We rent automated guided vehicles to warehouses and factories, where they are overloaded, driven into kerbs and returned dirty.
For a new vehicle we need a swivel drive wheel module: one powered wheel that also steers, for each corner.

1. 300 modules a year, at about 2,000 euros each.
2. Each carries 150 kg (1,500 N) and survives a sideways skid of 1,050 N at the floor.
3. Wheel diameter 140 mm. Speed at least 1.4 m/s. Peak torque 33 N m at the wheel and 30 N m about the steering axis.
4. Steers at least 110° each way, also standing still under load; a quarter turn takes at most 0.5 s.
5. Climbs 5 m loading ramps of 12%, slowly if need be. If the supply fails, it stops within 1 m on the level and holds on that ramp.
6. 48 V battery; 410 W of rated motor power in all.
7. It bolts from above to a 15 mm chassis plate, whose top lies 193.5 mm above the floor. The plate has an 84 mm hole, M5 threads on a 100 mm circle at 60, 120, 240 and 300°, and 8 mm dowels at 80 and 270°.
8. Everything, turning parts included, stays within a 175 mm circle and 270 mm of the floor, plugs and cables apart. At most 7.5 kg.
9. No separate drive cabinet. XT30 power plugs, CAN bus and a two-channel stop circuit arrive above the plate; power and bus go on to the next module.
10. Above the plate it is dry and covered. Below are dust and splashes: IP54, 5 to 40 °C.
11. A worn tread is changed at the customer's site within half an hour, with hand tools and the module in place.
12. The maker is a mechanical engineering firm with its own machining, sheet-metal and assembly shops. Foundries, moulders, gear cutters, heat treaters, platers and electronics assemblers supply it.

# The design

**What the floor does to the module**

1. **Load cases.** The floor pushes 1,500 N up and, in a skid, 1,050 N sideways. The steering bearing's middle lies 177 mm above the floor, so it sees 1,050 × 0.177 = 186 N m. The ramp needs 150 × 9.81 × 0.12 = 177 N, plus about 30 N of rolling drag.

**Two drives inside a 175 mm circle**

2. **Steering stands straight above the wheel.** A 60 mm motor beside the 83 mm steering housing would reach 71.5 + 30 = 101.5 mm from the axis; the limit is 87.5 mm. The steering axis passes through the tread's middle.

3. **The wheel is geared.** The chosen travel motor weighs 590 g and peaks at 3.9 N m. A gearless motor of the same kind for 33 N m would weigh about 0.59 × 33 / 3.9 = 5 kg, which the 7.5 kg limit cannot spare.

4. **One leg, no fork.** A second leg of the same shape outside the motor would have its edge at √(70² + 58²) = 91 mm. It would also trap the tyre. The open side lets the rim slide off over the 80 mm motor housing.

**Turning a loaded wheel that stands still**

5. **Ratio 35:1.** Scrub is about 0.7 × 1,500 N × 7.5 mm (a quarter of the tread's width) = 8 N m. The 60 × 18 mm motor gives 0.45 N m rated and 1.35 N m peak. At an estimated 65% efficiency, 30 N m needs 30 / (1.35 × 0.65) = 34:1. At 35:1 it gives 10.2 N m rated, 30.7 N m peak and 3,000 / 35 = 86 rpm.

6. **Differential planetary gearing.** Three 30-tooth planets mesh with a fixed ring of 102 teeth and an output ring of 105: 105 / 3 = 35. Ordinary stages need a hollow sun of about 27 mm round the cable; inside a 53 mm ring each gives about 3:1, so 35:1 takes four. A strain-wave set is compact but dear, and the price aim rules it out. Low efficiency is what we pay.

7. **Rings of tempered 42CrMo4.** Quenching after cutting would warp such thin rings. Estimated flank stress is 760 MPa at peak, still to be tested. The planets are 16MnCr5 with a thin case over a tough core.

8. **One crossed-roller bearing, 40 × 65 × 10 mm,** keeps wheel loads out of the gears. The M3 tie screws on a 71 mm circle pass 1.5 mm outside it, and the chassis hole limits the housing, so no larger one fits.

9. **A twisting cable, no slip ring.** The range is limited, so a 10 mm cable runs through a 14 mm liner on the axis. The controller stops at ±130° and a solid stop at ±135°.

**Pulling, stopping and holding 150 kg**

10. **Ratio 9:1.** The 68 × 35 mm motor gives 1.3 N m rated, 3.9 N m peak, at 2,000 rpm. At 95% efficiency that is 11.1 and 33.3 N m, and 222 rpm or 1.63 m/s. A 12-tooth sun drives three 48-tooth planets and 108 teeth cut in the steel wheel hub, which saves a separate ring.

11. **The brake sits on the motor shaft,** where 2 N m is enough: 2 × 9 / 0.07 = 257 N at the tread.

12. **Two 75 × 95 × 10 mm ball bearings** carry the wheel, 21 mm apart. In a skid one takes 750 + 1,050 × 70 / 21 = 4,250 N. Their outer rings sit in the steel hub, so heat does not loosen them.

13. **The tyre comes off with its rim.** Polyurethane rubber is bonded to an aluminium rim with a notched land. Eight M4 screws clamp the rim's 3 mm web between front wheel ring and hub; there is no key.

**The single leg**

14. **Bracket of 6061-T6, leg 10 mm thick and 104 mm wide at its root.** The root lies 137 mm above the floor. Skid and offset wheel load add: 1,050 × 0.137 + 1,500 × 0.042 = 207 N m. Over 104 × 10² / 6 = 1,733 mm³ that is about 120 MPa, half the yield. The tyre clears the arch by 7 mm.

**Boards and leads**

15. **One driver board per axis.** The steering board lies under the top cover, its sockets in a window. The travel board lies on a thermal pad on the leg's back, away from the motor's heat, under a hood. The cable's jacket ends in the hub; two power cores and a six-core pass a 12 × 6.5 mm way with their plugs on. The motor's leads leave through a post of the axle.

**How the pieces are made**

- Housings, covers, wheel rings, retainer, rim: turned 6061-T6, then milled or drilled. Each turned piece gets its critical seats in one chucking where it can.
- Bracket: milled from a block. At 300 a year a casting would need a tool, and its joints would still be machined.
- Leg cover: milled from plate. Flange plate: laser-cut and countersunk.
- Steering carrier, carrier plate, stop pieces, magnet holder: 7075-T6, turned or milled.
- Hub, axle, output flange: turned 42CrMo4. Ring teeth are broached, so every ring is open right through.
- Planets and sun: turned, hobbed, case-hardened, ground; the sun has a neck for the hob's run-out.
- Tyre: cured on the rim in a press mould that parts at the tread's edge.
- Bought: motors, brake, bearings, needle cages, seals, magnets, connectors, pins, screws, cable.

**Order of assembly**

1. Fit retainer, main bearing and cable tube to the output hub; lower the housing over them.
2. Add output flange and ring, fixed ring, then the carrier with its planets.
3. Fit motor mount, rotor and nut, magnet ring, board, flange plate and cover.
4. Screw the bracket to the hub from below.
5. Build the wheel drive on its axle: bearings, planets, hub, motor, brake.
6. Screw it to the leg; fit travel board, leads and hood.
7. Slide on the rim and clamp it with the front wheel ring.

**Check against the brief**

- Volume: not shown. Only the tyre needs a mould, but our hours for about six modules a week must be worked out.
- Price: not costed; parts and hours must be added up against 2,000 euros before release. Tempered rings, billet parts, two equal wheel rings and our own steering gear serve it.
- 150 kg and skid: to be tested. The leg holds; the steering bearing's static safety is estimated at just over 1, the weakest point. That leaves almost nothing for overload and kerb blows, which are not worked out. It needs a stronger bearing and, if the housing must grow, a larger chassis hole from the buyer.
- Wheel 140 mm, speed 1.63 m/s against 1.4: met.
- Peak torques: to be tested. The calculation gives 33.3 and 30.7 N m, with little in hand if the efficiencies fall short.
- Steering range: met, ±130° against ±110°. Turning at a standstill: to be tested; about 8 N m of scrub stands against 10.2 N m rated, which a grippy floor could use up.
- Quarter turn: 90 / 514 = 0.18 s plus ramps; to be tested. The controller slows only beyond 110°.
- Climbing: about 207 N against 157 N rated and 471 N peak; heating to be tested.
- Supply failure: 150 × 1.63² / (2 × 257) = 0.78 m plus the brake's closing time; to be tested. Holding: met, 257 N against 177 N.
- 48 V, 410 W: met, 140 + 270 W at the shafts. The battery supplies about 11 A rated.
- Chassis fit: met, with an 83 mm housing and the flange's holes at the given places, but the bracket does not pass the 84 mm hole. The steering unit goes in from above, bracket and wheel drive from below, so changing a whole module is slow.
- Room: met, 156 mm circle and 241 mm high at the sockets, against 175 and 270 mm.
- Mass: met by estimate, 6 to 6.7 kg; to be weighed.
- Wiring: missed. Both drivers are built in, and power and bus go in and on at the steering unit's sockets. The wheel drive's cable, though, needs its own feed of power, bus and stop circuit from the vehicle. Chained through the XT30s, which take 15 A, two modules in a row would also draw 2 × 11 = 22 A rated. Before release a lead above the plate, sized for four modules' 4 × 11 = 44 A, must carry power, bus and stop circuit past them all, with a branch to each drive. Still to be worked out are its cores, which at peak could see 4 × (12 + 21) = 132 A, a fuse for each branch, and the lengths of lead and bus branches, for which we need the vehicle's layout from the buyer. The model still lacks this lead and its branches.
- IP54 below the plate, and 5 to 40 °C: to be tested. The socket window is open and relies on the vehicle's cover. The hub's joint with the bracket has no seal in the model yet and needs one.
- Tread change: to be tested. Removing the front ring also opens the wheel's seal, so it must be cleaned and resealed; a sealant must be chosen whose curing fits the half-hour.
- The steering stop has no buffer, and steering has no brake. Both stay open: the blow at 514° a second must be worked out, and whether the wheel can swing when the supply fails. If the blow is too hard, the stop needs a buffer; if the wheel can swing, steering needs a brake.

design.py (build123d, millimetres) builds the pieces and their assembly, and ends with product, the parts list, where each made piece names the folder of its shop programs. Its other words: bodies: what moves as one, the first standing still; joins: how the copies of a body hold; joints: a tree, each at 0 in the pose drawn; flexible: thin and springy; couples: gears, screws, belts and cables; cables: drawn only; order: each copy with the way it comes from, and how far; show: about six seconds of the product at work; stands: false if it is held, hung or bolted down; mounted: what a wall, door or bench holds; planet: wheels on a carrier; part_of: the larger machine; in_place: wound, tied or threaded where it sits; carries: the load of its use; yearly: how many are made in a year; spec: the ratings, loads, sizes and flows of such a product; drives: what moves each axis; tools: tool points with their payload; tolerances: datums, sizes and fits that matter, by piece. Part 1 of 3:

FILE: design.py
"""Vertical steer-and-drive wheel module: a hollow 35:1 steering actuator over a 9:1 servo wheel of 140 mm."""
from math import acos, atan2, cos, degrees, hypot, pi, radians, sin, sqrt, tan
from typing import NamedTuple

from build123d import *


# ---------------------------------------------------------------- kinds of feature
PITCH = {2.5: 0.45, 3: 0.5, 4: 0.7, 5: 0.8}  # ISO 261 coarse threads
CLEAR = {3: 3.4, 4: 4.5, 5: 5.5}  # ISO 273 medium clearance holes
SINK = {3: 6.3, 4: 8.4}  # countersinks for ISO 7046 M3 and DIN 7991 M4
SUNK_HEAD = {3: 5.6, 4: 8.0}
DRILL_POINT = 140
REAM_STOCK, REAM_RUN = 0.2, 1.0  # a reamed hole is drilled this much smaller and deeper
PILOT_PLAY = 0.04  # comes off each spigot
GLUE_GAP = 0.04
PIN_PRESS = 0.03  # the reamer for a pressed pin is this much smaller
PIN_SLIP, DOWEL_SLIP = 0.03, 0.02  # and this much larger in a piece that slides onto three planet pins, or onto dowels, as these are sold in m6
PIN_POSITION = 0.02  # the zone of each hole in a pattern of two or three pins, which is reamed in one set-up
BEARING_PRESS = 0.01  # k5 on a shaft; twice this for N7 in the wheel hub's bore
CLAMP_GAP = 0.2  # left beside a bearing ring, so that the screws clamp the ring itself
RACE_PLAY = 0.02  # a planet's bore is ground this much over its cage, so that the needles run free on an m6 pin
EDGE, LEAD_IN = 0.3, 0.5  # open edges of the outer pieces that are drawn square are broken by EDGE, or tumbled


class Round(NamedTuple):
    """A turned body: corners (diameter, level[, chamfer]) in rising order; its own origin lies at level base."""
    base: float
    outside: list
    inside: list = []


class Groove(NamedTuple):
    d: float  # at its floor
    mouth: float  # the diameter that it is cut from
    low: float
    high: float


class Holes(NamedTuple):
    """Equal holes from a face at this level, drilled along way (-1 down, 1 up)."""
    at: list
    level: float
    way: int
    d: float
    depth: float
    kind: str = "plain"  # plain, tapped or reamed
    blind: bool = False
    bore: tuple = ()  # counterbore: diameter, depth
    sink: float = 0  # countersink, 90 degrees
    point: float = DRILL_POINT

    @property
    def drill_d(self):
        return {"plain": self.d, "tapped": self.d - PITCH.get(self.d, 0), "reamed": round(self.d - REAM_STOCK, 1)}[self.kind]

    @property
    def drill_depth(self):
        return self.depth + self.blind * {"plain": 0, "tapped": 2 * PITCH.get(self.d, 0), "reamed": REAM_RUN}[self.kind]

    @property
    def tip(self):
        return self.drill_d / 2 / tan(radians(self.point / 2))


class Gear(NamedTuple):
    """Spur teeth, 20 degrees. A ring gear is described by the teeth of its hollow."""
    module: float
    teeth: int
    shift: float
    outer: float  # radius
    inner: float
    backlash: float  # off the tooth's thickness; negative widens a ring's gaps


def polar(r, angle):
    return r * cos(radians(angle)), r * sin(radians(angle))


def circle_of(pcd, angles):
    return [polar(pcd / 2, a) for a in angles]


def evenly(count, start=0):
    return [start + 360 * k / count for k in range(count)]


def involute(angle):
    return tan(angle) - angle


PRESSURE = radians(20)


def wheel_teeth(module, teeth, shift, backlash):
    return Gear(module, teeth, shift, module * (teeth / 2 + 1 + shift), module * (teeth / 2 - 1.25 + shift), backlash)


def ring_teeth(planet, teeth, orbit):
    """A ring gear, shifted so that it meshes with this planet at this centre distance."""
    m, more = planet.module, teeth - planet.teeth
    working = acos(m * more / 2 / orbit * cos(PRESSURE))
    shift = planet.shift + more * (involute(working) - involute(PRESSURE)) / (2 * tan(PRESSURE))
    return Gear(m, teeth, shift, orbit + planet.outer + m / 4, orbit + planet.inner + 0.4 * m, -planet.backlash)


# ---------------------------------------------------------------- wheel and bracket
TYRE_D, TYRE_W, TREAD_W, TYRE_EDGE, CROWN = 140, 35, 30, 2, 0.3
AXLE_Z = TYRE_D / 2
RIM_D = 124
WHEEL_HUB_D, RIM_PLAY, HUB_LIP_D, RIM_WEB_T = 114, 0.1, 98, 3  # the front wheel ring's screws clamp the rim's web on the hub
RIM_LAND_D, RIM_LAND_W, RIM_NOTCHES, RIM_NOTCH_D, RIM_NOTCH_DEPTH = 127, 20, 16, 10, 1.2  # the notched land locks the tyre sideways and against the drive
BRACKET_W, BRACKET_FRONT, BRACKET_TOP, BRACKET_CORNER, BRACKET_EDGE = 104, -37, 161, 21, 0.7
LEG_IN, LEG_OUT, LEG_R, LEG_WAIST = 37, 47, 58, 50
ARCH_R, ARCH_ROOT = 77, 10
WELL_D, WELL_Z = 66, 158  # the well in which the stop lug runs
HUB_PILOT_D, LEG_PILOT_D = 54, 56  # H7 pilots of the bracket's two joints
HUB_PCD, LEG_PCD = 36, 68
HUB_SCREW_AT, LEG_SCREW_AT = circle_of(HUB_PCD, (0, 45, 135, 180, 225, 315)), circle_of(LEG_PCD, evenly(6))  # six M5 at each joint
HUB_DOWEL_AT, LEG_DOWEL_AT = [polar(HUB_PCD / 2, 270)], [polar(LEG_PCD / 2, 270)]
HUB_SCREW_SEAT, LEG_SCREW_SEAT = 151, 41.5
WAY_W, WAY_H, WAY_Z = 12, 6.5, 152  # the harness passes through the bracket's top with its plugs on
WAY_WELL_D, WAY_WELL_Z, WAY_TAIL, LEG_SLOT_W = 18, 148.5, 15, 8

# The leg cover is a hood over the travel board. Each outline: its diameter, and the width and top of its tongue
HOOD_FLANGE, HOOD_WALL, HOOD_ROOM, HOOD_SEAL = (108, 48, 90), (94, 32, 89), (89, 27, 86.5), (92, 30, 88)
HOOD_FLANGE_T, HOOD_H, HOOD_ROOM_H = 3, 15.5, 13.5
LEG_COVER_AT = circle_of(101, evenly(4, 45)) + [(side * 20, 84) for side in (-1, 1)]
FOAM_D, FOAM_GROOVE_W, FOAM_GROOVE_DEPTH = 2, 2.5, 1.35  # the cover's seal, squeezed by 32%

# Stop block: a boss, a small lobe and an arm, flush with the bracket's top and side
SIDE_SLOT_X, SIDE_SLOT_FRONT, SIDE_SLOT_BACK = -35, -7, 4
SEAT_FRONT, ARM_OPENING_X = -3, -29
BOSS_AT, BOSS_R = (-44.7, 15.7), 7.3
BOSS_Z = 138.5
LOBE_AT, LOBE_R, LOBE_Z = (-46.5, 28), 5.5, 148
ARM_END, ARM_W, ARM_Z, ARM_BLEND = (-28.2, 14.5), 8, 152.5, 7
BLOCK_PLAY, BLOCK_SCREW_SEAT = 0.1, 150
BLOCK_BORE_D = 7.6
BLOCK_RELIEF = 0.3  # the block bears on its boss alone; lobe and arm stand this far off their floors
LOBE_UNDERSIDE, ARM_UNDERSIDE = LOBE_Z + BLOCK_RELIEF, ARM_Z + BLOCK_RELIEF

# ---------------------------------------------------------------- steering unit: levels above the floor
HUB_Z, HUB_FOOT_TOP = 156.5, 163
STOP_RING_Z, RETAINER_Z, HOUSING_Z = 163.5, 167, 172
FLANGE_Z, FLANGE_TOP, PLATE_TOP, HOUSING_TOP, COVER_TOP = 193.5, 202, 205, 213, 238.5
STOP_RING_D, STEP_D, HOUSING_D, FLANGE_D, COVER_D = 67, 70, 83, 116, 82
FLANGE_PCD, NOTCH_R, NOTCH_X = 100, 10.5, 56.5
CHASSIS_AT = circle_of(FLANGE_PCD, (60, 120, 240, 300))  # ISO 4762 M5 chassis bolts in DIN 974-1 counterbores
CHASSIS_DOWEL_AT = circle_of(FLANGE_PCD, (80, 270))  # ISO 2338 8 mm dowels, which take the module one way round only
CHASSIS_SLOT_AT, CHASSIS_SLOT_RUN, CHASSIS_BORE_D, CHASSIS_BORE_DEPTH = polar(FLANGE_PCD / 2, 180), 2, 10, 3
PLATE_SCREW_AT = circle_of(FLANGE_PCD, evenly(4, 45))
TAB_ANGLE, TAB_W, SEAM = 225, 22, 0.2
COVER_SCREW_AT, COVER_SCREW_SEAT, CABLE_HOLE_D = circle_of(70, evenly(4)), 233, 18
COVER_ROOF, COVER_ROOM_D, COVER_BOSS_R = 235.5, 77, 4.5
WINDOW = [(-29.5, -11.5), (-29.5, -21.5), (-22, -21.5), (-22, -31.5), (-11, -31.5), (-11, -22), (7.3, -22), (7.3, -28.8), (19, -28.8), (19, -11.5)]
WINDOW_R = 1.6  # the cutter's corner

MAIN_BEARING = (40, 65, 10)  # crossed rollers RB4010
LOWER_BEARING, UPPER_BEARING = (17, 23, 4), (25, 32, 4)  # 6703 and 6705
HUB_SEAL = (45, 52, 4)
INNER_D, LIP_D, LIP_TOP, GEAR_ROOM_D = 79, 61, 185, 66  # the housing's bores
RELIEF_D, RELIEF_Z, RELIEF_TOP = 79.8, 203.4, 204.6  # the mount's O-ring passes the tab's notch free and is led in below it
BEARING_TOP = HOUSING_Z + MAIN_BEARING[2]
HUB_TOP, OUTPUT_FLOOR, OUTPUT_FLANGE_Z, OUTPUT_RING_Z, OUTPUT_TOP, OUTPUT_D = 179, 184, 185.5, 188.5, 196, 65
CARRIER_PLATE_Z, CARRIER_Z, CARRIER_WEB, CARRIER_WEB_TOP, CARRIER_D = 184.5, 188.5, 204, 206.7, 48
FIXED_RING_Z, MOUNT_Z, FIXED_RING_TOP, FIXED_HUB_D = 196.5, 200.5, 203.5, 60
UPPER_BEARING_Z, MOUNT_BOSS_TOP, MOUNT_FLOOR, STACK_Z, MOUNT_TOP = 207, 212.6, 209, 213, 224
STEER_STATOR_D, STEER_ROTOR_D, STEER_ROTOR_BORE, STEER_WINDING_D, STEER_WINDING = 60, 36, UPPER_BEARING[0], 57, 3.5
ROTOR_FLAT, ROTOR_FLAT_Z, NUT_THREAD, NUT_PITCH, NUT_D = 12.1, 212.5, 24, 0.75, 32  # the rotor is driven by a flat and clamped by a nut, so the gearing can be opened
SHAFT_TOP, STEER_BOARD_Z, BOARD_T = 228, 230, 1.6
STEER_BOARD_D, STEER_BOARD_HOLE, OUTPUT_MAGNET_D = 75, 21, 20  # board and carrier lift off past the magnet
LINER_D, LINER_BORE, LINER_TOP, GROMMET_SEAT_D = 15, 14, COVER_TOP - 1, 15  # the liner keeps the cable off the cover's edge
TUBE_BORE, TUBE_Z, TUBE_STEP, TUBE_TOP, TUBE_END_D = LINER_D + 0.05, 170, 228.8, 234.8, 16.6  # the encoder ring sits on the tube's end, level with its chip
TIE_PCD, TIE_SEAT = 71, 207
TIE_AT, RING_DOWEL_AT, RETAINER_DOWEL_AT = circle_of(TIE_PCD, evenly(8, 22.5)), circle_of(TIE_PCD, (0, 135)), circle_of(TIE_PCD, [90])
OUTPUT_PCD, GEAR_PCD = 32, 59
OUTPUT_SCREW_AT, OUTPUT_DOWEL_AT = circle_of(OUTPUT_PCD, evenly(6, 30)), circle_of(OUTPUT_PCD, evenly(2))
GEAR_SCREW_AT, GEAR_DOWEL_AT = circle_of(GEAR_PCD, evenly(6, 30)), circle_of(GEAR_PCD, evenly(2, 60))
STEER_BOARD_AT = circle_of(70, evenly(4, 45))
SHIM_T, WAVE_T = 0.5, 0.8  # thrust washers; wave springs as fitted

# Differential planetary: the rotor is the carrier, and the ratio is 105 / (105 - 102). Two cages, one behind each mesh, keep a planet from tilting
# The rings are quenched and tempered to 30 HRC; three planets load their flanks with 440 MPa rated and 760 MPa peak
STEER_PLANET, STEER_ORBIT, STEER_PLANET_W = wheel_teeth(0.5, 30, 0.2, 0.015), 18.6, 14.3
FIXED_TEETH, OUTPUT_TEETH = ring_teeth(STEER_PLANET, 102, STEER_ORBIT), ring_teeth(STEER_PLANET, 105, STEER_ORBIT)
STEER_RATIO = OUTPUT_TEETH.teeth / (OUTPUT_TEETH.teeth - FIXED_TEETH.teeth)
STEER_PLANET_ANGLES, STEER_POCKET_R, STEER_CAGE = evenly(3), 8.7, (4, 7, 6.8)
CAGE_SPACER_T, CAGE_PLAY = 0.5, 0.1
STEER_PLANET_AT = circle_of(2 * STEER_ORBIT, STEER_PLANET_ANGLES)
CARRIER_SCREW_AT = circle_of(38, evenly(3, 60))

# The stop block's arm meets a solid lug under the stop ring 5 degrees past the controller's limit; two pins take the blow into the retainer
STEER_RANGE, STOP_ANGLE, STOP_PCD, STOP_PIN_D = 130, 135, 59, 4
LUG_BORE, LUG_D, LUG_Z, LUG_SPAN = 55.2, 65, 158.5, 78
LUG_ANGLE = degrees(atan2(ARM_END[1], ARM_END[0])) + 180
STOP_PIN_AT, STOP_RING_SCREW_AT = circle_of(STOP_PCD, (LUG_ANGLE + 70, LUG_ANGLE + 200)), circle_of(STOP_PCD, evenly(4, LUG_ANGLE + 45))

# Sockets in the cover's window: x, y and turn
POWER_SOCKETS = [(13, -18.9, 0), (13.2, -25.5, 180)]
BUS_SOCKETS = [(2.4, -15.2, 0), (-7.4, -18, 0), (-23, -17.6, 0)]
SERVICE_SOCKET = (-16.5, -27.8, 0)
SOCKET_H, POWER_PITCH, POWER_PIN_HOLE = 9.4, 5, 1.8
STEER_SOCKET_R, STEER_SOCKET_ANGLE, HALL_SOCKET_ANGLE = 25, 118, 205  # the motor's two sockets under the board
STEER_MOTOR_SOCKET, HALL_SOCKET = ((*polar(STEER_SOCKET_R, angle), angle - 90) for angle in (STEER_SOCKET_ANGLE, HALL_SOCKET_ANGLE))

# ---------------------------------------------------------------- wheel drive: levels from the tread's middle toward the motor
RING_D, RING_FACE, RING_CHAMFER, RING_RECESS_D, RING_RECESS = 120, 29.5, 1.5, 93, 24.5
RING_PCD = 105
RING_SCREW_AT, JACK_AT = circle_of(RING_PCD, evenly(8)), circle_of(RING_PCD, evenly(2, 67.5))
CORE_D, MOTOR_END, END_FACE, CAP_FACE, CAP_D = 80, 55.5, 57.5, 60, 50.5
END_SCREW_AT, CAP_SCREW_AT = circle_of(74, evenly(4)), circle_of(41, evenly(4))
WHEEL_BEARING, WHEEL_SEAL, SEAL_SEAT = (75, 95, 10), (CORE_D, 90, 5), 23  # 6815
REAR_BEARING, FRONT_BEARING, SHAFT_SEAL = (8, 22, 7), (12, 24, 6), (14, 24, 5)  # 608 and 6901
GEAR_FACE = 5.5  # the planets' room reaches this far each way
SHOULDER = GEAR_FACE + WHEEL_BEARING[2]
BRAKE_D, BRAKE_L, BRAKE_FACE, BRAKE_HUB_END, SHAFT_FLAT = 52, 26, -14, -24, 3.2
BRAKE_SCREW_AT = circle_of(45, evenly(3, 90))
STACK, STACK_END, WINDING, WINDING_END, MOTOR_FLOOR = 19.5, 45.5, 14.5, 49.5, 14
STATOR_D, WINDING_D, ROTOR_D, ROTOR_BORE, ROTOR_SEAT, ROTOR_END = 68, 59, 40, 20, 21, 45
END_BOSS, END_BOSS_D, END_INSIDE, CAP_INSIDE, SUN_END = 47, 32, 50.5, 54, 5.2

# The travel board lies on the leg's back, away from the motor's heat, and its plugs face the cover
PAD_T, TRAVEL_BOARD_D, BOARD_NOTCH = 0.5, 86, (-20, -24, -4)  # the notch, by its x and its two y, lets the leads through
TRAVEL_BOARD_BACK = -LEG_OUT - PAD_T
TRAVEL_BOARD_FACE = TRAVEL_BOARD_BACK - BOARD_T
TRAVEL_BOARD_AT = circle_of(77, (30, 150, 255, 330))
HARNESS_SOCKET, SIGNAL_SOCKET, TRAVEL_MOTOR_SOCKET = (-6, 14, 0), (7.5, 30, 0), (9.4, -16.5, 90)
BRAKE_SOCKET, THERMISTOR_SOCKET = (-20.5, 4, 180), (-30, 2, 180)
PHASE_PIN_PITCH, ANGLED_PIN_HOLE = 3.5, 1.9
MAGNET, MAGNET_GAP, HOLDER_D, HOLDER_FLATS, HOLDER_THREAD = (6, 2.5), 2.5, 11, 9, 4  # an aluminium holder keeps the encoder's magnet away from the steel

# Planetary with a fixed carrier: the sun drives and the ring turns the tyre, at 108 / 12
SUN, PLANET, ORBIT, PLANET_W = wheel_teeth(0.8, 12, 0.4, 0.03), wheel_teeth(0.8, 48, -0.4, 0.03), 24, 9.8
WHEEL_TEETH = ring_teeth(PLANET, 108, ORBIT)
TRAVEL_RATIO = WHEEL_TEETH.teeth / SUN.teeth
PLANET_ANGLES, POST_ANGLES, POCKET_R, CAGE = evenly(3, 30), evenly(3, 90), 20.4, (8, 11, 9.8)
PLANET_AT = circle_of(2 * ORBIT, PLANET_ANGLES)
POST_R, CORE_SCREW_SEAT = 33, -17
CORE_SCREW_AT = circle_of(2 * POST_R, [a + side * 14 for a in POST_ANGLES for side in (-1, 1)])
LEAD_ANGLE, LEAD_WAY_D, LEAD_SLOT_R, LEAD_SLOT_END = POST_ANGLES[1], 6.5, 28.5, 16  # the motor's leads leave its rear winding through one post

# ---------------------------------------------------------------- profiles and holes of the steering unit
SPIGOT_D = INNER_D - PILOT_PLAY
HOUSING = Round(HOUSING_Z,
                [(HOUSING_D, HOUSING_Z, LEAD_IN), (HOUSING_D, FLANGE_Z), (FLANGE_D, FLANGE_Z, LEAD_IN), (FLANGE_D, FLANGE_TOP, LEAD_IN),
                 (HOUSING_D, FLANGE_TOP), (HOUSING_D, HOUSING_TOP, LEAD_IN)],
                [(INNER_D, HOUSING_Z, LEAD_IN), (INNER_D, BEARING_TOP), (LIP_D, BEARING_TOP, EDGE), (LIP_D, LIP_TOP, EDGE), (GEAR_ROOM_D, LIP_TOP), (GEAR_ROOM_D, FIXED_RING_Z, EDGE),
                 (INNER_D, FIXED_RING_Z), (INNER_D, RELIEF_Z), (RELIEF_D, RELIEF_TOP), (RELIEF_D, HOUSING_TOP, EDGE)])
FLANGE_T = FLANGE_TOP - FLANGE_Z
HOUSING_HOLES = {
    "chassis bolt holes": Holes(CHASSIS_AT, FLANGE_TOP, -1, CLEAR[5], FLANGE_T, bore=(CHASSIS_BORE_D, CHASSIS_BORE_DEPTH)),
    "chassis dowel holes": Holes(CHASSIS_DOWEL_AT, FLANGE_TOP, -1, 8, FLANGE_T, "reamed"),
    "plate screw holes": Holes(PLATE_SCREW_AT, FLANGE_TOP, -1, 3, FLANGE_T, "tapped"),
    "tie screw holes": Holes(TIE_AT, FIXED_RING_Z, -1, CLEAR[3], FIXED_RING_Z - BEARING_TOP),
    "retainer dowel hole": Holes(RETAINER_DOWEL_AT, FIXED_RING_Z, -1, 3 + DOWEL_SLIP, FIXED_RING_Z - BEARING_TOP, "reamed"),
    "ring dowel holes": Holes(RING_DOWEL_AT, FIXED_RING_Z, -1, 3 - PIN_PRESS, 4, "reamed", True)}
PLATE_T, PLATE_BORE = PLATE_TOP - FLANGE_TOP, HOUSING_D + 0.8
PLATE_SCREWS = Holes(PLATE_SCREW_AT, PLATE_TOP, -1, CLEAR[3], PLATE_T, sink=SINK[3])

COVER = Round(PLATE_TOP + SEAM, [(COVER_D, PLATE_TOP + SEAM), (COVER_D, COVER_TOP, LEAD_IN)],
              [(INNER_D + 0.1, PLATE_TOP + SEAM, EDGE), (INNER_D + 0.1, MOUNT_TOP), (CABLE_HOLE_D, MOUNT_TOP), (CABLE_HOLE_D, COVER_TOP, LEAD_IN)])
COVER_HOLES = {"cover screw holes": Holes(COVER_SCREW_AT, COVER_TOP, -1, CLEAR[3], COVER_TOP - MOUNT_TOP, bore=(6, COVER_TOP - COVER_SCREW_SEAT))}

UPPER_SEAT_TOP = UPPER_BEARING_Z + UPPER_BEARING[2] + WAVE_T
MOUNT = Round(MOUNT_Z, [(SPIGOT_D, MOUNT_Z, LEAD_IN), (SPIGOT_D, MOUNT_TOP, LEAD_IN)],
              [(FIXED_HUB_D + 0.6, MOUNT_Z, LEAD_IN), (FIXED_HUB_D + 0.6, FIXED_RING_TOP + 0.3), (CARRIER_D + 2, FIXED_RING_TOP + 0.3, EDGE), (CARRIER_D + 2, UPPER_BEARING_Z),
               (UPPER_BEARING[1], UPPER_BEARING_Z, EDGE), (UPPER_BEARING[1], UPPER_SEAT_TOP),
               (28, UPPER_SEAT_TOP), (28, MOUNT_BOSS_TOP), (STEER_WINDING_D + 1, MOUNT_BOSS_TOP), (STEER_WINDING_D + 1, STACK_Z),
               (STEER_STATOR_D + GLUE_GAP, STACK_Z), (STEER_STATOR_D + GLUE_GAP, MOUNT_TOP, LEAD_IN)])
CORD, CORD_GROOVE_W, CORD_GROOVE_DEPTH = 1, 1.5, 0.8  # O-rings, squeezed by 20%
MOUNT_GROOVE = Groove(INNER_D - 2 * CORD_GROOVE_DEPTH, SPIGOT_D, 201.4, 201.4 + CORD_GROOVE_W)
MOUNT_TROUGH = (36, STEER_WINDING_D + 1)  # room for the lower end winding
MOUNT_HOLES = {
    "tie screw holes": Holes(TIE_AT, MOUNT_TOP, -1, CLEAR[3], MOUNT_TOP - MOUNT_Z, bore=(6, MOUNT_TOP - TIE_SEAT)),
    "cover screw holes": Holes(COVER_SCREW_AT, MOUNT_TOP, -1, 3, 8, "tapped", True),
    "board screw holes": Holes(STEER_BOARD_AT, MOUNT_TOP, -1, 2.5, 5.5, "tapped", True),
    "ring dowel holes": Holes(RING_DOWEL_AT, MOUNT_Z, 1, 3 + DOWEL_SLIP, 4.5, "reamed", True)}

FIXED_RING_D = INNER_D - 0.2  # two dowels locate it
FIXED_RING = Round(FIXED_RING_Z, [(FIXED_RING_D, FIXED_RING_Z, LEAD_IN), (FIXED_RING_D, MOUNT_Z, LEAD_IN), (FIXED_HUB_D, MOUNT_Z, LEAD_IN),
                                  (FIXED_HUB_D, FIXED_RING_TOP, EDGE)],
                   [(2 * FIXED_TEETH.inner, FIXED_RING_Z), (2 * FIXED_TEETH.inner, FIXED_RING_TOP, EDGE)])
FIXED_RING_HOLES = {
    "tie screw holes": Holes(TIE_AT, MOUNT_Z, -1, CLEAR[3], MOUNT_Z - FIXED_RING_Z),
    "dowel holes": Holes(RING_DOWEL_AT, MOUNT_Z, -1, 3 + DOWEL_SLIP, MOUNT_Z - FIXED_RING_Z, "reamed")}

PLANET_Z, COLLAR_D = CARRIER_Z + SHIM_T, 19.5
OUTPUT_Z, OUTPUT_SPIGOT_D, OUTPUT_BORE, OUTPUT_WAIST = HUB_TOP + CLAMP_GAP, MAIN_BEARING[0] - PILOT_PLAY, LOWER_BEARING[1] + 0.4, 53
OUTPUT_FLANGE = Round(OUTPUT_Z,
                      [(OUTPUT_SPIGOT_D, OUTPUT_Z, LEAD_IN), (OUTPUT_SPIGOT_D, BEARING_TOP), (47, BEARING_TOP), (47, BEARING_TOP + 0.5), (OUTPUT_WAIST, BEARING_TOP + 0.5, EDGE),
                       (OUTPUT_WAIST, OUTPUT_FLANGE_Z), (OUTPUT_D, OUTPUT_FLANGE_Z), (OUTPUT_D, OUTPUT_RING_Z, EDGE)],
                      [(OUTPUT_BORE, OUTPUT_Z, EDGE), (OUTPUT_BORE, OUTPUT_FLOOR), (CARRIER_D + 1.2, OUTPUT_FLOOR), (CARRIER_D + 1.2, OUTPUT_RING_Z, EDGE)])
OUTPUT_FLANGE_HOLES = {
    "hub screw holes": Holes(OUTPUT_SCREW_AT, OUTPUT_FLOOR, -1, CLEAR[4], OUTPUT_FLOOR - OUTPUT_Z, sink=SINK[4]),
    "hub dowel holes": Holes(OUTPUT_DOWEL_AT, OUTPUT_FLOOR, -1, 4 + DOWEL_SLIP, OUTPUT_FLOOR - OUTPUT_Z, "reamed"),
    "gear screw holes": Holes(GEAR_SCREW_AT, OUTPUT_FLANGE_Z, 1, CLEAR[3], OUTPUT_RING_Z - OUTPUT_FLANGE_Z, sink=SUNK_HEAD[3]),
    "gear dowel holes": Holes(GEAR_DOWEL_AT, OUTPUT_FLANGE_Z, 1, 3 - PIN_PRESS, OUTPUT_RING_Z - OUTPUT_FLANGE_Z, "reamed")}
OUTPUT_RING = Round(OUTPUT_RING_Z, [(OUTPUT_D, OUTPUT_RING_Z, EDGE), (OUTPUT_D, OUTPUT_TOP, EDGE)],
                    [(2 * OUTPUT_TEETH.inner, OUTPUT_RING_Z), (2 * OUTPUT_TEETH.inner, OUTPUT_TOP, EDGE)])
OUTPUT_RING_HOLES = {
    "screw holes": Holes(GEAR_SCREW_AT, OUTPUT_RING_Z, 1, 3, OUTPUT_TOP - OUTPUT_RING_Z, "tapped"),
    "dowel holes": Holes(GEAR_DOWEL_AT, OUTPUT_RING_Z, 1, 3 + DOWEL_SLIP, 5.2, "reamed", True)}

UPPER_BEARING_TOP, ROTOR_SEAT_TOP, CARRIER_BORE = UPPER_BEARING_Z + UPPER_BEARING[2], MOUNT_TOP - 1, OUTPUT_MAGNET_D + 0.4
CARRIER = Round(CARRIER_Z,
                [(CARRIER_D, CARRIER_Z, EDGE), (CARRIER_D, CARRIER_WEB_TOP, EDGE), (27, CARRIER_WEB_TOP), (27, UPPER_BEARING_Z),
                 (UPPER_BEARING[0] + BEARING_PRESS, UPPER_BEARING_Z), (UPPER_BEARING[0] + BEARING_PRESS, UPPER_BEARING_TOP),
                 (STEER_ROTOR_BORE - PILOT_PLAY, UPPER_BEARING_TOP + 0.5), (STEER_ROTOR_BORE - PILOT_PLAY, ROTOR_SEAT_TOP, 0.2), (NUT_THREAD, ROTOR_SEAT_TOP),
                 (NUT_THREAD, SHAFT_TOP, LEAD_IN)],
                [(CARRIER_BORE, CARRIER_Z, EDGE), (CARRIER_BORE, SHAFT_TOP, EDGE)])
CARRIER_RELIEF = Groove(NUT_THREAD - 1, NUT_THREAD, ROTOR_SEAT_TOP, ROTOR_SEAT_TOP + 1.6)  # the thread's run-out
CARRIER_HOLES = {
    "planet pin holes": Holes(STEER_PLANET_AT, CARRIER_WEB, 1, STEER_CAGE[0] - PIN_PRESS, CARRIER_WEB_TOP - CARRIER_WEB, "reamed"),
    "plate screw holes": Holes(CARRIER_SCREW_AT, CARRIER_Z, 1, 3, 7.5, "tapped", True)}
ROTOR_NUT = Round(MOUNT_TOP, [(NUT_D, MOUNT_TOP, EDGE), (NUT_D, SHAFT_TOP, EDGE)], [(NUT_THREAD, MOUNT_TOP), (NUT_THREAD, SHAFT_TOP)])
ROTOR_NUT_HOLES = {"spanner holes": Holes(circle_of((NUT_D + NUT_THREAD) / 2, evenly(2)), SHAFT_TOP, -1, 2, SHAFT_TOP - MOUNT_TOP)}
LOWER_SEAT_D = LOWER_BEARING[1] + 0.02  # G6; the wave washer seats the carrier's posts on the bearing's outer ring
CARRIER_PLATE = Round(CARRIER_PLATE_Z, [(CARRIER_D, CARRIER_PLATE_Z, LEAD_IN), (CARRIER_D, CARRIER_Z, EDGE)], [(LOWER_SEAT_D, CARRIER_PLATE_Z, LEAD_IN), (LOWER_SEAT_D, CARRIER_Z)])
CARRIER_PLATE_HOLES = {
    "planet pin holes": Holes(STEER_PLANET_AT, CARRIER_PLATE_Z, 1, STEER_CAGE[0] + PIN_SLIP, CARRIER_Z - CARRIER_PLATE_Z, "reamed"),
    "screw holes": Holes(CARRIER_SCREW_AT, CARRIER_PLATE_Z, 1, CLEAR[3], CARRIER_Z - CARRIER_PLATE_Z, sink=SINK[3])}
STEER_PLANET_BORE = STEER_CAGE[1] + RACE_PLAY
STEER_PLANET_BLANK = Round(0, [(2 * STEER_PLANET.outer, 0, EDGE), (2 * STEER_PLANET.outer, STEER_PLANET_W, EDGE)],
                           [(STEER_PLANET_BORE, 0, EDGE), (STEER_PLANET_BORE, STEER_PLANET_W, EDGE)])

HUB = Round(HUB_Z,
            [(HUB_PILOT_D - PILOT_PLAY, HUB_Z, LEAD_IN), (HUB_PILOT_D - PILOT_PLAY, HUB_FOOT_TOP, EDGE), (HUB_SEAL[0], HUB_FOOT_TOP), (HUB_SEAL[0], HOUSING_Z, LEAD_IN),
             (MAIN_BEARING[0] + BEARING_PRESS, HOUSING_Z), (MAIN_BEARING[0] + BEARING_PRESS, HUB_TOP, LEAD_IN)],
            [(GROMMET_SEAT_D, HUB_Z, 1), (GROMMET_SEAT_D, TUBE_Z - 0.5), (LOWER_BEARING[0], TUBE_Z - 0.5), (LOWER_BEARING[0], HUB_TOP, LEAD_IN)])
HUB_HOLES = {
    "bracket screw holes": Holes(HUB_SCREW_AT, HUB_Z, 1, 5, 10, "tapped", True),
    "bracket dowel hole": Holes(HUB_DOWEL_AT, HUB_Z, 1, 4 + DOWEL_SLIP, 6, "reamed", True),
    "flange screw holes": Holes(OUTPUT_SCREW_AT, HUB_TOP, -1, 4, 8.5, "tapped", True),
    "flange dowel holes": Holes(OUTPUT_DOWEL_AT, HUB_TOP, -1, 4 - PIN_PRESS, 5.5, "reamed", True)}
TUBE_PRESS_D, TUBE_SEAT_D, TUBE_D = LOWER_BEARING[0] + 0.04, LOWER_BEARING[0] + BEARING_PRESS, LOWER_BEARING[0] - 0.1
TUBE = Round(TUBE_Z,
             [(TUBE_PRESS_D, TUBE_Z, EDGE), (TUBE_PRESS_D, HUB_TOP), (COLLAR_D, HUB_TOP), (COLLAR_D, CARRIER_PLATE_Z), (TUBE_SEAT_D, CARRIER_PLATE_Z),
              (TUBE_SEAT_D, CARRIER_Z), (TUBE_D, CARRIER_Z + 1), (TUBE_D, TUBE_STEP), (TUBE_END_D - GLUE_GAP, TUBE_STEP), (TUBE_END_D - GLUE_GAP, TUBE_TOP)],
             [(TUBE_BORE, TUBE_Z, EDGE), (TUBE_BORE, TUBE_TOP, EDGE)])

RETAINER_TOP = BEARING_TOP - CLAMP_GAP
RETAINER = Round(RETAINER_Z, [(STEP_D, RETAINER_Z, EDGE), (STEP_D, HOUSING_Z), (SPIGOT_D, HOUSING_Z, EDGE), (SPIGOT_D, RETAINER_TOP, LEAD_IN)],
                 [(HUB_SEAL[1], RETAINER_Z, LEAD_IN), (HUB_SEAL[1], HOUSING_Z, EDGE), (MAIN_BEARING[1], HOUSING_Z), (MAIN_BEARING[1], RETAINER_TOP, EDGE)])
RETAINER_GROOVE = MOUNT_GROOVE._replace(low=173.5, high=173.5 + CORD_GROOVE_W)
RETAINER_HOLES = {
    "tie screw holes": Holes(TIE_AT, RETAINER_TOP, -1, 3, 6, "tapped", True),
    "dowel hole": Holes(RETAINER_DOWEL_AT, RETAINER_TOP, -1, 3 - PIN_PRESS, 4, "reamed", True),
    "stop ring screw holes": Holes(STOP_RING_SCREW_AT, RETAINER_Z, 1, 3, HOUSING_Z - RETAINER_Z, "tapped"),
    "stop pin holes": Holes(STOP_PIN_AT, RETAINER_Z, 1, STOP_PIN_D - PIN_PRESS, HOUSING_Z - RETAINER_Z, "reamed")}
STOP_RING = Round(STOP_RING_Z, [(LUG_D, LUG_Z), (LUG_D, STOP_RING_Z), (STOP_RING_D, STOP_RING_Z, EDGE), (STOP_RING_D, RETAINER_Z, EDGE)],
                  [(LUG_BORE, LUG_Z), (LUG_BORE, STOP_RING_Z), (HUB_SEAL[0] + 1, STOP_RING_Z, EDGE), (HUB_SEAL[0] + 1, RETAINER_Z, EDGE)])
STOP_RING_HOLES = {
    "screw holes": Holes(STOP_RING_SCREW_AT, STOP_RING_Z, 1, CLEAR[3], RETAINER_Z - STOP_RING_Z, sink=SUNK_HEAD[3]),
    "stop pin holes": Holes(STOP_PIN_AT, STOP_RING_Z, 1, STOP_PIN_D + DOWEL_SLIP, RETAINER_Z - STOP_RING_Z, "reamed")}

# ---------------------------------------------------------------- holes of the bracket and the stop block
LEG_T = LEG_OUT - LEG_IN
BRACKET_TOP_HOLES = {
    "hub screw holes": Holes(HUB_SCREW_AT, HUB_Z, -1, CLEAR[5], 13),
    "hub dowel hole": Holes(HUB_DOWEL_AT, HUB_Z, -1, 4 - PIN_PRESS, 5, "reamed", True),
    "block screw hole": Holes([BOSS_AT], BOSS_Z, -1, 4, 8, "tapped"),
    "block dowel hole": Holes([LOBE_AT], LOBE_Z, -1, 3 - PIN_PRESS, 5.5, "reamed", True)}
HUB_SCREW_BORE_D = 10
BRACKET_BACK_HOLES = {  # in the wheel drive's levels
    "axle screw holes": Holes(LEG_SCREW_AT, -LEG_OUT, 1, CLEAR[5], LEG_T, bore=(9.5, LEG_OUT - LEG_SCREW_SEAT)),
    "axle dowel hole": Holes(LEG_DOWEL_AT, -LEG_OUT, 1, 5 + DOWEL_SLIP, LEG_T, "reamed"),
    "cover screw holes": Holes(LEG_COVER_AT, -LEG_OUT, 1, 3, 6, "tapped", True),
    "board screw holes": Holes(TRAVEL_BOARD_AT, -LEG_OUT, 1, 2.5, 6.8, "tapped", True)}
LEG_COVER_HOLES = {"screw holes": Holes(LEG_COVER_AT, HOOD_FLANGE_T, -1, CLEAR[3], HOOD_FLANGE_T)}
BLOCK_HOLES = {
    "screw hole": Holes([BOSS_AT], BRACKET_TOP, -1, CLEAR[4], BRACKET_TOP - BOSS_Z, bore=(BLOCK_BORE_D, BRACKET_TOP - BLOCK_SCREW_SEAT)),
    "dowel hole": Holes([LOBE_AT], BRACKET_TOP, -1, 3, BRACKET_TOP - LOBE_UNDERSIDE, "reamed", sink=3.8)}

# ---------------------------------------------------------------- profiles and holes of the wheel drive
HUB_FACE, RIM_RECESS_D = TYRE_W / 2 - RIM_WEB_T, RING_D + 1
RIM = Round(0, [(RIM_D, -TYRE_W / 2), (RIM_D, -RIM_LAND_W / 2), (RIM_LAND_D, -RIM_LAND_W / 2, LEAD_IN), (RIM_LAND_D, RIM_LAND_W / 2, LEAD_IN), (RIM_D, RIM_LAND_W / 2),
                (RIM_D, TYRE_W / 2)],
            [(RIM_RECESS_D, -TYRE_W / 2), (RIM_RECESS_D, CLAMP_GAP - TYRE_W / 2), (WHEEL_HUB_D, CLAMP_GAP - TYRE_W / 2, LEAD_IN), (WHEEL_HUB_D, HUB_FACE),
             (HUB_LIP_D + 1, HUB_FACE, EDGE), (HUB_LIP_D + 1, TYRE_W / 2, EDGE)])  # inside
RIM_HOLES = {"screw holes": Holes(RING_SCREW_AT, TYRE_W / 2, -1, CLEAR[4], RIM_WEB_T)}

# The steel hub is the ring gear too. Its toothed land is the shoulder of both outer rings, and a shim at the inner rings leaves the cold wheel 0.15 of end play
WHEEL_SEAT_D, HUB_LIP_END = WHEEL_BEARING[1] - 2 * BEARING_PRESS, TYRE_W / 2 - CLAMP_GAP  # N7
WHEEL_HUB = Round(0, [(WHEEL_HUB_D - RIM_PLAY, -TYRE_W / 2, LEAD_IN), (WHEEL_HUB_D - RIM_PLAY, HUB_FACE, LEAD_IN), (HUB_LIP_D, HUB_FACE), (HUB_LIP_D, HUB_LIP_END, EDGE)],
                  [(WHEEL_SEAT_D, -TYRE_W / 2, LEAD_IN), (WHEEL_SEAT_D, -GEAR_FACE), (2 * WHEEL_TEETH.inner, -GEAR_FACE, EDGE), (2 * WHEEL_TEETH.inner, GEAR_FACE, EDGE),
                   (WHEEL_SEAT_D, GEAR_FACE), (WHEEL_SEAT_D, HUB_LIP_END, LEAD_IN)])
WHEEL_HUB_WAIST = Groove(104, WHEEL_HUB_D - RIM_PLAY, -5, 5)
WHEEL_HUB_HOLES = {
    "front ring screw holes": Holes(RING_SCREW_AT, HUB_FACE, -1, 4, 6.5, "tapped", True),
    "rear ring screw holes": Holes(RING_SCREW_AT, -TYRE_W / 2, 1, 4, 9.5, "tapped", True)}

SPIGOT_END = SHOULDER + CLAMP_GAP
WHEEL_RING = Round(TYRE_W / 2,
                   [(WHEEL_SEAT_D - PILOT_PLAY, SPIGOT_END, LEAD_IN), (WHEEL_SEAT_D - PILOT_PLAY, TYRE_W / 2), (RING_D, TYRE_W / 2, EDGE), (RING_D, RING_FACE, RING_CHAMFER)],
                   [(WHEEL_SEAL[1], SPIGOT_END, LEAD_IN), (WHEEL_SEAL[1], SEAL_SEAT), (CORE_D + 1, SEAL_SEAT), (CORE_D + 1, RING_RECESS), (RING_RECESS_D, RING_RECESS),
                    (RING_RECESS_D, RING_FACE, EDGE)])
WHEEL_RING_HOLES = {
    "screw holes": Holes(RING_SCREW_AT, RING_FACE, -1, CLEAR[4], RING_FACE - TYRE_W / 2, sink=SINK[4]),
    "jacking holes": Holes(JACK_AT, RING_FACE, -1, 4, RING_FACE - TYRE_W / 2, "tapped", sink=4.8)}
FRONT_BEARING_AT, SHAFT_SEAL_AT = CAP_INSIDE - WAVE_T - FRONT_BEARING[2], STACK - SHAFT_SEAL[2]
STATOR_SEAT_D, MOTOR_SHOULDER = STATOR_D + GLUE_GAP, SHOULDER + SHIM_T
WARM_SEAT_D = WHEEL_BEARING[0] - 0.04  # f6 under the standing inner ring: the aluminium grows into the bearing as the motor warms it
MOTOR_HOUSING = Round(GEAR_FACE, [(WARM_SEAT_D, GEAR_FACE, LEAD_IN), (WARM_SEAT_D, MOTOR_SHOULDER), (CORE_D, MOTOR_SHOULDER, EDGE), (CORE_D, MOTOR_END, LEAD_IN)],
                      [(19, GEAR_FACE, EDGE), (19, SHAFT_SEAL_AT), (SHAFT_SEAL[1], SHAFT_SEAL_AT), (SHAFT_SEAL[1], STACK, EDGE),
                       (STATOR_SEAT_D, STACK), (STATOR_SEAT_D, MOTOR_END, LEAD_IN)])  # inside
MOTOR_TROUGH = (32, WINDING_D + 1)  # room for the rear end winding
MOTOR_HOUSING_HOLES = {
    "end screw holes": Holes(END_SCREW_AT, MOTOR_END, -1, 3, 7, "tapped", True),
    "core screw holes": Holes(CORE_SCREW_AT, GEAR_FACE, 1, 4, 8.7, "tapped", True),
    "planet pin holes": Holes(PLANET_AT, GEAR_FACE, 1, CAGE[0] + PIN_SLIP, 6, "reamed", True, point=180)}
END_COVER = Round(MOTOR_END, [(END_BOSS_D, END_BOSS, EDGE), (END_BOSS_D, END_INSIDE), (STATOR_SEAT_D - PILOT_PLAY, END_INSIDE, EDGE), (STATOR_SEAT_D - PILOT_PLAY, MOTOR_END),
                              (CORE_D, MOTOR_END, EDGE), (CORE_D, END_FACE, EDGE)],
                  [(FRONT_BEARING[1], END_BOSS, LEAD_IN), (FRONT_BEARING[1], END_FACE, LEAD_IN)])  # inside
END_GROOVE = Groove(STATOR_SEAT_D - 2 * CORD_GROOVE_DEPTH, STATOR_SEAT_D - PILOT_PLAY, 53.4, 53.4 + CORD_GROOVE_W)
END_COVER_HOLES = {
    "screw holes": Holes(END_SCREW_AT, END_FACE, -1, CLEAR[3], END_FACE - MOTOR_END),
    "cap screw holes": Holes(CAP_SCREW_AT, END_FACE, -1, 3, 4.6, "tapped", True)}
CAP_SPIGOT_D = FRONT_BEARING[1] - PILOT_PLAY
CAP = Round(END_FACE, [(CAP_SPIGOT_D, CAP_INSIDE, EDGE), (CAP_SPIGOT_D, END_FACE), (CAP_D, END_FACE), (CAP_D, CAP_FACE, EDGE)])
CAP_GROOVE = Groove(FRONT_BEARING[1] - 2 * CORD_GROOVE_DEPTH, CAP_SPIGOT_D, 55, 55 + CORD_GROOVE_W)
CAP_HOLES = {"screw holes": Holes(CAP_SCREW_AT, CAP_FACE, -1, CLEAR[3], CAP_FACE - END_FACE, sink=SINK[3])}

REAR_SEAT_END, POST_D = BRAKE_FACE + REAR_BEARING[2], WHEEL_BEARING[0] - 0.4
AXLE = Round(-LEG_IN,
             [(LEG_PILOT_D - PILOT_PLAY, -LEG_IN - 3, LEAD_IN), (LEG_PILOT_D - PILOT_PLAY, -LEG_IN), (CORE_D, -LEG_IN, 1), (CORE_D, -SHOULDER, EDGE), (WHEEL_BEARING[0], -SHOULDER),
              (WHEEL_BEARING[0], -GEAR_FACE), (POST_D, -GEAR_FACE + 1), (POST_D, GEAR_FACE, LEAD_IN)],
             [(BRAKE_D + 1, -LEG_IN - 3, LEAD_IN), (BRAKE_D + 1, BRAKE_FACE), (REAR_BEARING[1], BRAKE_FACE, EDGE), (REAR_BEARING[1], REAR_SEAT_END), (18, REAR_SEAT_END),
              (18, -GEAR_FACE), (40, -GEAR_FACE), (40, GEAR_FACE, EDGE)])
AXLE_HOLES = {
    "leg screw holes": Holes(LEG_SCREW_AT, -LEG_IN, 1, 5, 9, "tapped", True),
    "leg dowel hole": Holes(LEG_DOWEL_AT, -LEG_IN, 1, 5 - PIN_PRESS, 7, "reamed", True),
    "core screw holes": Holes(CORE_SCREW_AT, -LEG_IN, 1, CLEAR[4], LEG_IN + GEAR_FACE, bore=(7.5, LEG_IN + CORE_SCREW_SEAT)),
    "lead way": Holes([polar(POST_R, LEAD_ANGLE)], -LEG_IN, 1, LEAD_WAY_D, LEG_IN + GEAR_FACE, sink=LEAD_WAY_D + 1),
    "brake screw holes": Holes(BRAKE_SCREW_AT, BRAKE_FACE, 1, 3, 5, "tapped", True),
    "planet pin holes": Holes(PLANET_AT, -GEAR_FACE, -1, CAGE[0] - PIN_PRESS, 6, "reamed", True, point=180)}
SHAFT_TAIL, SHAFT_END, FRONT_SEAT_D = BRAKE_HUB_END + CLAMP_GAP, FRONT_BEARING_AT + FRONT_BEARING[2], FRONT_BEARING[0] + BEARING_PRESS
SEAL_TRACK, SEAL_TRACK_END = SHAFT_SEAL_AT - 1, STACK + 0.5
SUN_SHAFT = Round(0, [(REAR_BEARING[0], SHAFT_TAIL, LEAD_IN), (REAR_BEARING[0], REAR_SEAT_END), (2 * SUN.outer, REAR_SEAT_END), (2 * SUN.outer, SEAL_TRACK),
                      (SHAFT_SEAL[0], SEAL_TRACK, 0.8), (SHAFT_SEAL[0], SEAL_TRACK_END), (23, SEAL_TRACK_END), (23, ROTOR_SEAT), (ROTOR_BORE - GLUE_GAP, ROTOR_SEAT),
                      (ROTOR_BORE - GLUE_GAP, FRONT_BEARING_AT - 0.5, LEAD_IN), (15.5, FRONT_BEARING_AT - 0.5), (15.5, FRONT_BEARING_AT), (FRONT_SEAT_D, FRONT_BEARING_AT),
                      (FRONT_SEAT_D, SHAFT_END, LEAD_IN)])
SUN_NECK = Groove(8, 2 * SUN.outer, SUN_END, SEAL_TRACK)  # the hob's run-out
HOLDER_TAP = Holes([(0, 0)], SHAFT_TAIL, 1, HOLDER_THREAD, 8.5, "tapped", True)
FLAT_END = BRAKE_FACE - 1

HOLDER_END, STUD_END = TRAVEL_BOARD_BACK + MAGNET_GAP, BRAKE_HUB_END + 7.5
HOLDER = Round(BRAKE_HUB_END, [(HOLDER_D, HOLDER_END, EDGE), (HOLDER_D, BRAKE_HUB_END, EDGE), (HOLDER_THREAD, BRAKE_HUB_END), (HOLDER_THREAD, STUD_END, LEAD_IN)])
HOLDER_RELIEF, HOLDER_FLATS_END = Groove(HOLDER_THREAD - 1, HOLDER_THREAD, BRAKE_HUB_END, BRAKE_HUB_END + 1.6), HOLDER_END + 5
MAGNET_SEAT = Holes([(0, 0)], HOLDER_END, 1, MAGNET[0] + 0.1, MAGNET[1], blind=True, point=180)
PLANET_BORE = CAGE[1] + RACE_PLAY
PLANET_BLANK = Round(0, [(2 * PLANET.outer, 0, EDGE), (2 * PLANET.outer, PLANET_W, EDGE)], [(PLANET_BORE, 0, EDGE), (PLANET_BORE, PLANET_W, EDGE)])


# ---------------------------------------------------------------- sketches and features that pieces share
def contour(body):
    """The outside and the inside of a turned body as (radius, z) about its own origin, with the chamfers drawn."""
    inside = body.inside or [(0, body.outside[0][1]), (0, body.outside[-1][1])]
    loop = [(Vector(p[0] / 2, p[1] - body.base), p[2] if len(p) > 2 else 0) for p in body.outside + inside[::-1]]
    corners = []
    for k, (here, size) in enumerate(loop):
        ends = [here + (loop[n % len(loop)][0] - here).normalized() * size for n in (k - 1, k + 1)] if size else [here]
        corners.append([(p.X, p.Y) for p in ends])
    count = len(body.outside)
    return sum(corners[:count], []), sum(corners[count:], [])[::-1]


def half_section(points):
    with BuildSketch(Plane.XZ) as sketch:
        with BuildLine():
            Polyline(*points, close=True)
        make_face()
    return sketch.sketch


def section(body):
    outside, inside = contour(body)
    return half_section(outside + inside[::-1])


def cut_groove(groove, base):
    past = groove.mouth + (0.1 if groove.mouth > groove.d else -0.1)
    corners = [(groove.d, groove.low), (past, groove.low), (past, groove.high), (groove.d, groove.high)]
    revolve(half_section([(d / 2, level - base) for d, level in corners]), Axis.Z, mode=Mode.SUBTRACT)


def hole_solid(h):
    """One hole, with its mouth at the origin and its depth along +z."""
    r = h.d / 2
    points = [(0, 0)]
    if h.bore:
        points += [(h.bore[0] / 2, 0), (h.bore[0] / 2, h.bore[1]), (r, h.bore[1])]
    elif h.sink:
        points += [(h.sink / 2, 0), (r, h.sink / 2 - r)]
    else:
        points += [(r, 0)]
    points += [(r, h.depth)]
    if h.drill_depth > h.depth:
        points += [(h.drill_d / 2, h.depth), (h.drill_d / 2, h.drill_depth)]
    with BuildPart() as hole:
        revolve(half_section(points + [(0, h.drill_depth + h.blind * round(h.tip, 6))]), Axis.Z)
    return hole.part


def drill(holes, base, plane=Plane.XY):
    for h in holes.values():
        one = hole_solid(h)
        add([plane.location * Location((x, y, h.level - base), (0 if h.way > 0 else 180, 0, 0)) * one for x, y in h.at], mode=Mode.SUBTRACT)


def raised(sketch, z):
    return Location((0, 0, z)) * sketch


def pocket(sketch, low, high, base):
    extrude(raised(sketch, low - base), high - low, dir=(0, 0, 1), mode=Mode.SUBTRACT)


def discs(d, at=((0, 0),), bore=0):
    with BuildSketch() as sketch:
        with Locations(*at):
            Circle(d / 2)
            if bore:
                Circle(bore / 2, mode=Mode.SUBTRACT)
    return sketch.sketch


def slots(width, *ends):
    """Slots between pairs of centres."""
    with BuildSketch() as sketch:
        for a, b in ends:
            SlotCenterPoint(((a[0] + b[0]) / 2, (a[1] + b[1]) / 2), b, width)
    return sketch.sketch


def bar(angle, r0, r1, width):
    """A rectangle along a radius."""
    with BuildSketch() as sketch:
        with Locations(Location(polar((r0 + r1) / 2, angle), angle)):
            Rectangle(r1 - r0, width)
    return sketch.sketch


def near(sketch, *points):
    return [sketch.vertices().sort_by_distance((*p, 0))[0] for p in points]


def flank(gear, count=5):
    """(radius, half angle in degrees) up one involute flank."""
    pitch_r = gear.module * gear.teeth / 2
    base_r = pitch_r * cos(PRESSURE)
    half = (gear.module * (pi / 2 + 2 * gear.shift * tan(PRESSURE)) - gear.backlash) / (2 * pitch_r) + involute(PRESSURE)
    first, last = (sqrt(max((r / base_r) ** 2 - 1, 0)) for r in (gear.inner, gear.outer))
    rolls = [first + (last - first) * k / (count - 1) for k in range(count)]
    return [(base_r * hypot(1, t), degrees(half - t + atan2(t, 1))) for t in rolls]


def teeth(gear, start=0):
    """The outline of a gear with a tooth at angle start."""
    side, step = flank(gear), 360 / gear.teeth
    foot, edges = side[0][1], []
    for a in evenly(gear.teeth, start):
        up, down = [polar(r, a - h) for r, h in side], [polar(r, a + h) for r, h in side[::-1]]
        edges += [Edge.make_spline([Vector(p) for p in up]), Edge.make_three_point_arc(up[-1], polar(gear.outer, a), down[0]), Edge.make_spline([Vector(p) for p in down])]
        root = [polar(gear.inner, a + turn) for turn in (foot, step / 2, step - foot)]
        edges.append(Edge.make_three_point_arc(*root))
        if side[0][0] > gear.inner + 1e-6:
            edges += [Edge.make_line(down[-1], root[0]), Edge.make_line(root[2], polar(side[0][0], a + step - foot))]
    return Face(Wire(edges))


def cut_teeth(gear, low, high):
    with BuildSketch() as gaps:
        Circle(gear.outer + 0.05)
        add(teeth(gear._replace(outer=gear.outer + 0.01)), mode=Mode.SUBTRACT)
    pocket(gaps.sketch, low, high, 0)


def chassis_slot(width):
    x, y = CHASSIS_SLOT_AT
    return slots(width, ((x - CHASSIS_SLOT_RUN / 2, y), (x + CHASSIS_SLOT_RUN / 2, y)))


def flange_notch():
    return slots(2 * NOTCH_R, ((NOTCH_X, 0), (NOTCH_X + NOTCH_R, 0)))


def tab_notch():
    return bar(TAB_ANGLE, INNER_D / 2 - 6, HOUSING_D / 2 + 4, TAB_W + 2 * SEAM)


# ---------------------------------------------------------------- steering unit
def make_steering_housing():
    with BuildPart() as part:
        revolve(section(HOUSING), Axis.Z)
        pocket(flange_notch(), FLANGE_Z, FLANGE_TOP, HOUSING.base)
        pocket(tab_notch(), PLATE_TOP, HOUSING_TOP, HOUSING.base)
        pocket(chassis_slot(CLEAR[5]), FLANGE_Z, FLANGE_TOP, HOUSING.base)
        pocket(chassis_slot(CHASSIS_BORE_D), FLANGE_TOP - CHASSIS_BORE_DEPTH, FLANGE_TOP, HOUSING.base)
        drill(HOUSING_HOLES, HOUSING.base)
    return part.part


def plate_outline():
    with BuildSketch() as sketch:
        add(discs(FLANGE_D, bore=PLATE_BORE))
        for opening in (flange_notch(), chassis_slot(CHASSIS_BORE_D), discs(CHASSIS_BORE_D, CHASSIS_AT), discs(8.3, CHASSIS_DOWEL_AT)):
            add(opening, mode=Mode.SUBTRACT)
    return sketch.sketch


def make_flange_plate():
    with BuildPart() as part:
        extrude(plate_outline(), PLATE_T)
        drill({"screw holes": PLATE_SCREWS}, FLANGE_TOP)
    return part.part


def scalloped(d, boss_r, blend):
    """A disc that keeps clear of the cover's four screw bosses."""
    with BuildSketch() as sketch:
        Circle(d / 2)
        add(discs(2 * boss_r, COVER_SCREW_AT), mode=Mode.SUBTRACT)
        fillet([v for v in sketch.vertices() if abs(hypot(v.X, v.Y) - d / 2) < 1e-3], blend)
    return sketch.sketch


def cover_room():
    return scalloped(COVER_ROOM_D, COVER_BOSS_R, 4.2)


def cover_window():
    with BuildSketch() as sketch:
        Polygon(*WINDOW, align=None)
        fillet(sketch.vertices(), WINDOW_R)
    return sketch.sketch


def cover_tab():
    return bar(TAB_ANGLE, INNER_D / 2 - 3, COVER_D / 2 + 2, TAB_W)


def make_top_cover():
    with BuildPart() as part:
        revolve(section(COVER), Axis.Z)
        with BuildSketch() as skirt:
            Circle(COVER_D / 2 + 1)
            add(cover_tab(), mode=Mode.SUBTRACT)
        pocket(skirt.sketch, COVER.base, HOUSING_TOP + SEAM, COVER.base)
        pocket(cover_room(), MOUNT_TOP, COVER_ROOF, COVER.base)
        pocket(cover_window(), COVER_ROOF, COVER_TOP, COVER.base)
        drill(COVER_HOLES, COVER.base)
    return part.part


def make_motor_mount():
    with BuildPart() as part:
        revolve(section(MOUNT), Axis.Z)
        cut_groove(MOUNT_GROOVE, MOUNT.base)
        pocket(discs(MOUNT_TROUGH[1], bore=MOUNT_TROUGH[0]), MOUNT_FLOOR, MOUNT_BOSS_TOP, MOUNT.base)
        drill(MOUNT_HOLES, MOUNT.base)
    return part.part


def make_fixed_ring_gear():
    with BuildPart() as part:
        revolve(section(FIXED_RING), Axis.Z)
        drill(FIXED_RING_HOLES, FIXED_RING.base)
        pocket(teeth(FIXED_TEETH._replace(inner=FIXED_TEETH.inner - 0.05)), FIXED_RING_Z, FIXED_RING_TOP, FIXED_RING.base)
    return part.part


def make_output_flange():
    with BuildPart() as part:
        revolve(section(OUTPUT_FLANGE), Axis.Z)
        drill(OUTPUT_FLANGE_HOLES, OUTPUT_FLANGE.base)
    return part.part


def make_output_ring_gear():
    with BuildPart() as part:
        revolve(section(OUTPUT_RING), Axis.Z)
        drill(OUTPUT_RING_HOLES, OUTPUT_RING.base)
        pocket(teeth(OUTPUT_TEETH._replace(inner=OUTPUT_TEETH.inner - 0.05)), OUTPUT_RING_Z, OUTPUT_TOP, OUTPUT_RING.base)
    return part.part


def rotor_flat(play=0):
    return bar(0, ROTOR_FLAT + play, ROTOR_FLAT + 7, 16)


def planet_pockets():
    """Each opens widely into the bore; the posts between them keep the bore as the lower bearing's shoulder."""
    with BuildSketch() as sketch:
        add(discs(2 * STEER_POCKET_R, STEER_PLANET_AT))
        add(slots(11, *[(polar(CARRIER_BORE / 2 - 2, a), p) for a, p in zip(STEER_PLANET_ANGLES, STEER_PLANET_AT)]))
    return sketch.sketch


def make_steering_carrier():  # the hollow rotor shaft with the planets' cage
    with BuildPart() as part:
        revolve(section(CARRIER), Axis.Z)
        cut_groove(CARRIER_RELIEF, CARRIER.base)
        pocket(rotor_flat(), ROTOR_FLAT_Z, ROTOR_SEAT_TOP, CARRIER.base)
        pocket(planet_pockets(), CARRIER_Z, CARRIER_WEB, CARRIER.base)
        drill(CARRIER_HOLES, CARRIER.base)
    return part.part


def make_rotor_nut():
    with BuildPart() as part:
        revolve(section(ROTOR_NUT), Axis.Z)
        drill(ROTOR_NUT_HOLES, ROTOR_NUT.base)
    return part.part


def make_carrier_plate():
    with BuildPart() as part:
        revolve(section(CARRIER_PLATE), Axis.Z)
        drill(CARRIER_PLATE_HOLES, CARRIER_PLATE.base)
    return part.part


def make_steering_planet():
    with BuildPart() as part:
        revolve(section(STEER_PLANET_BLANK), Axis.Z)
        cut_teeth(STEER_PLANET, 0, STEER_PLANET_W)
    return part.part
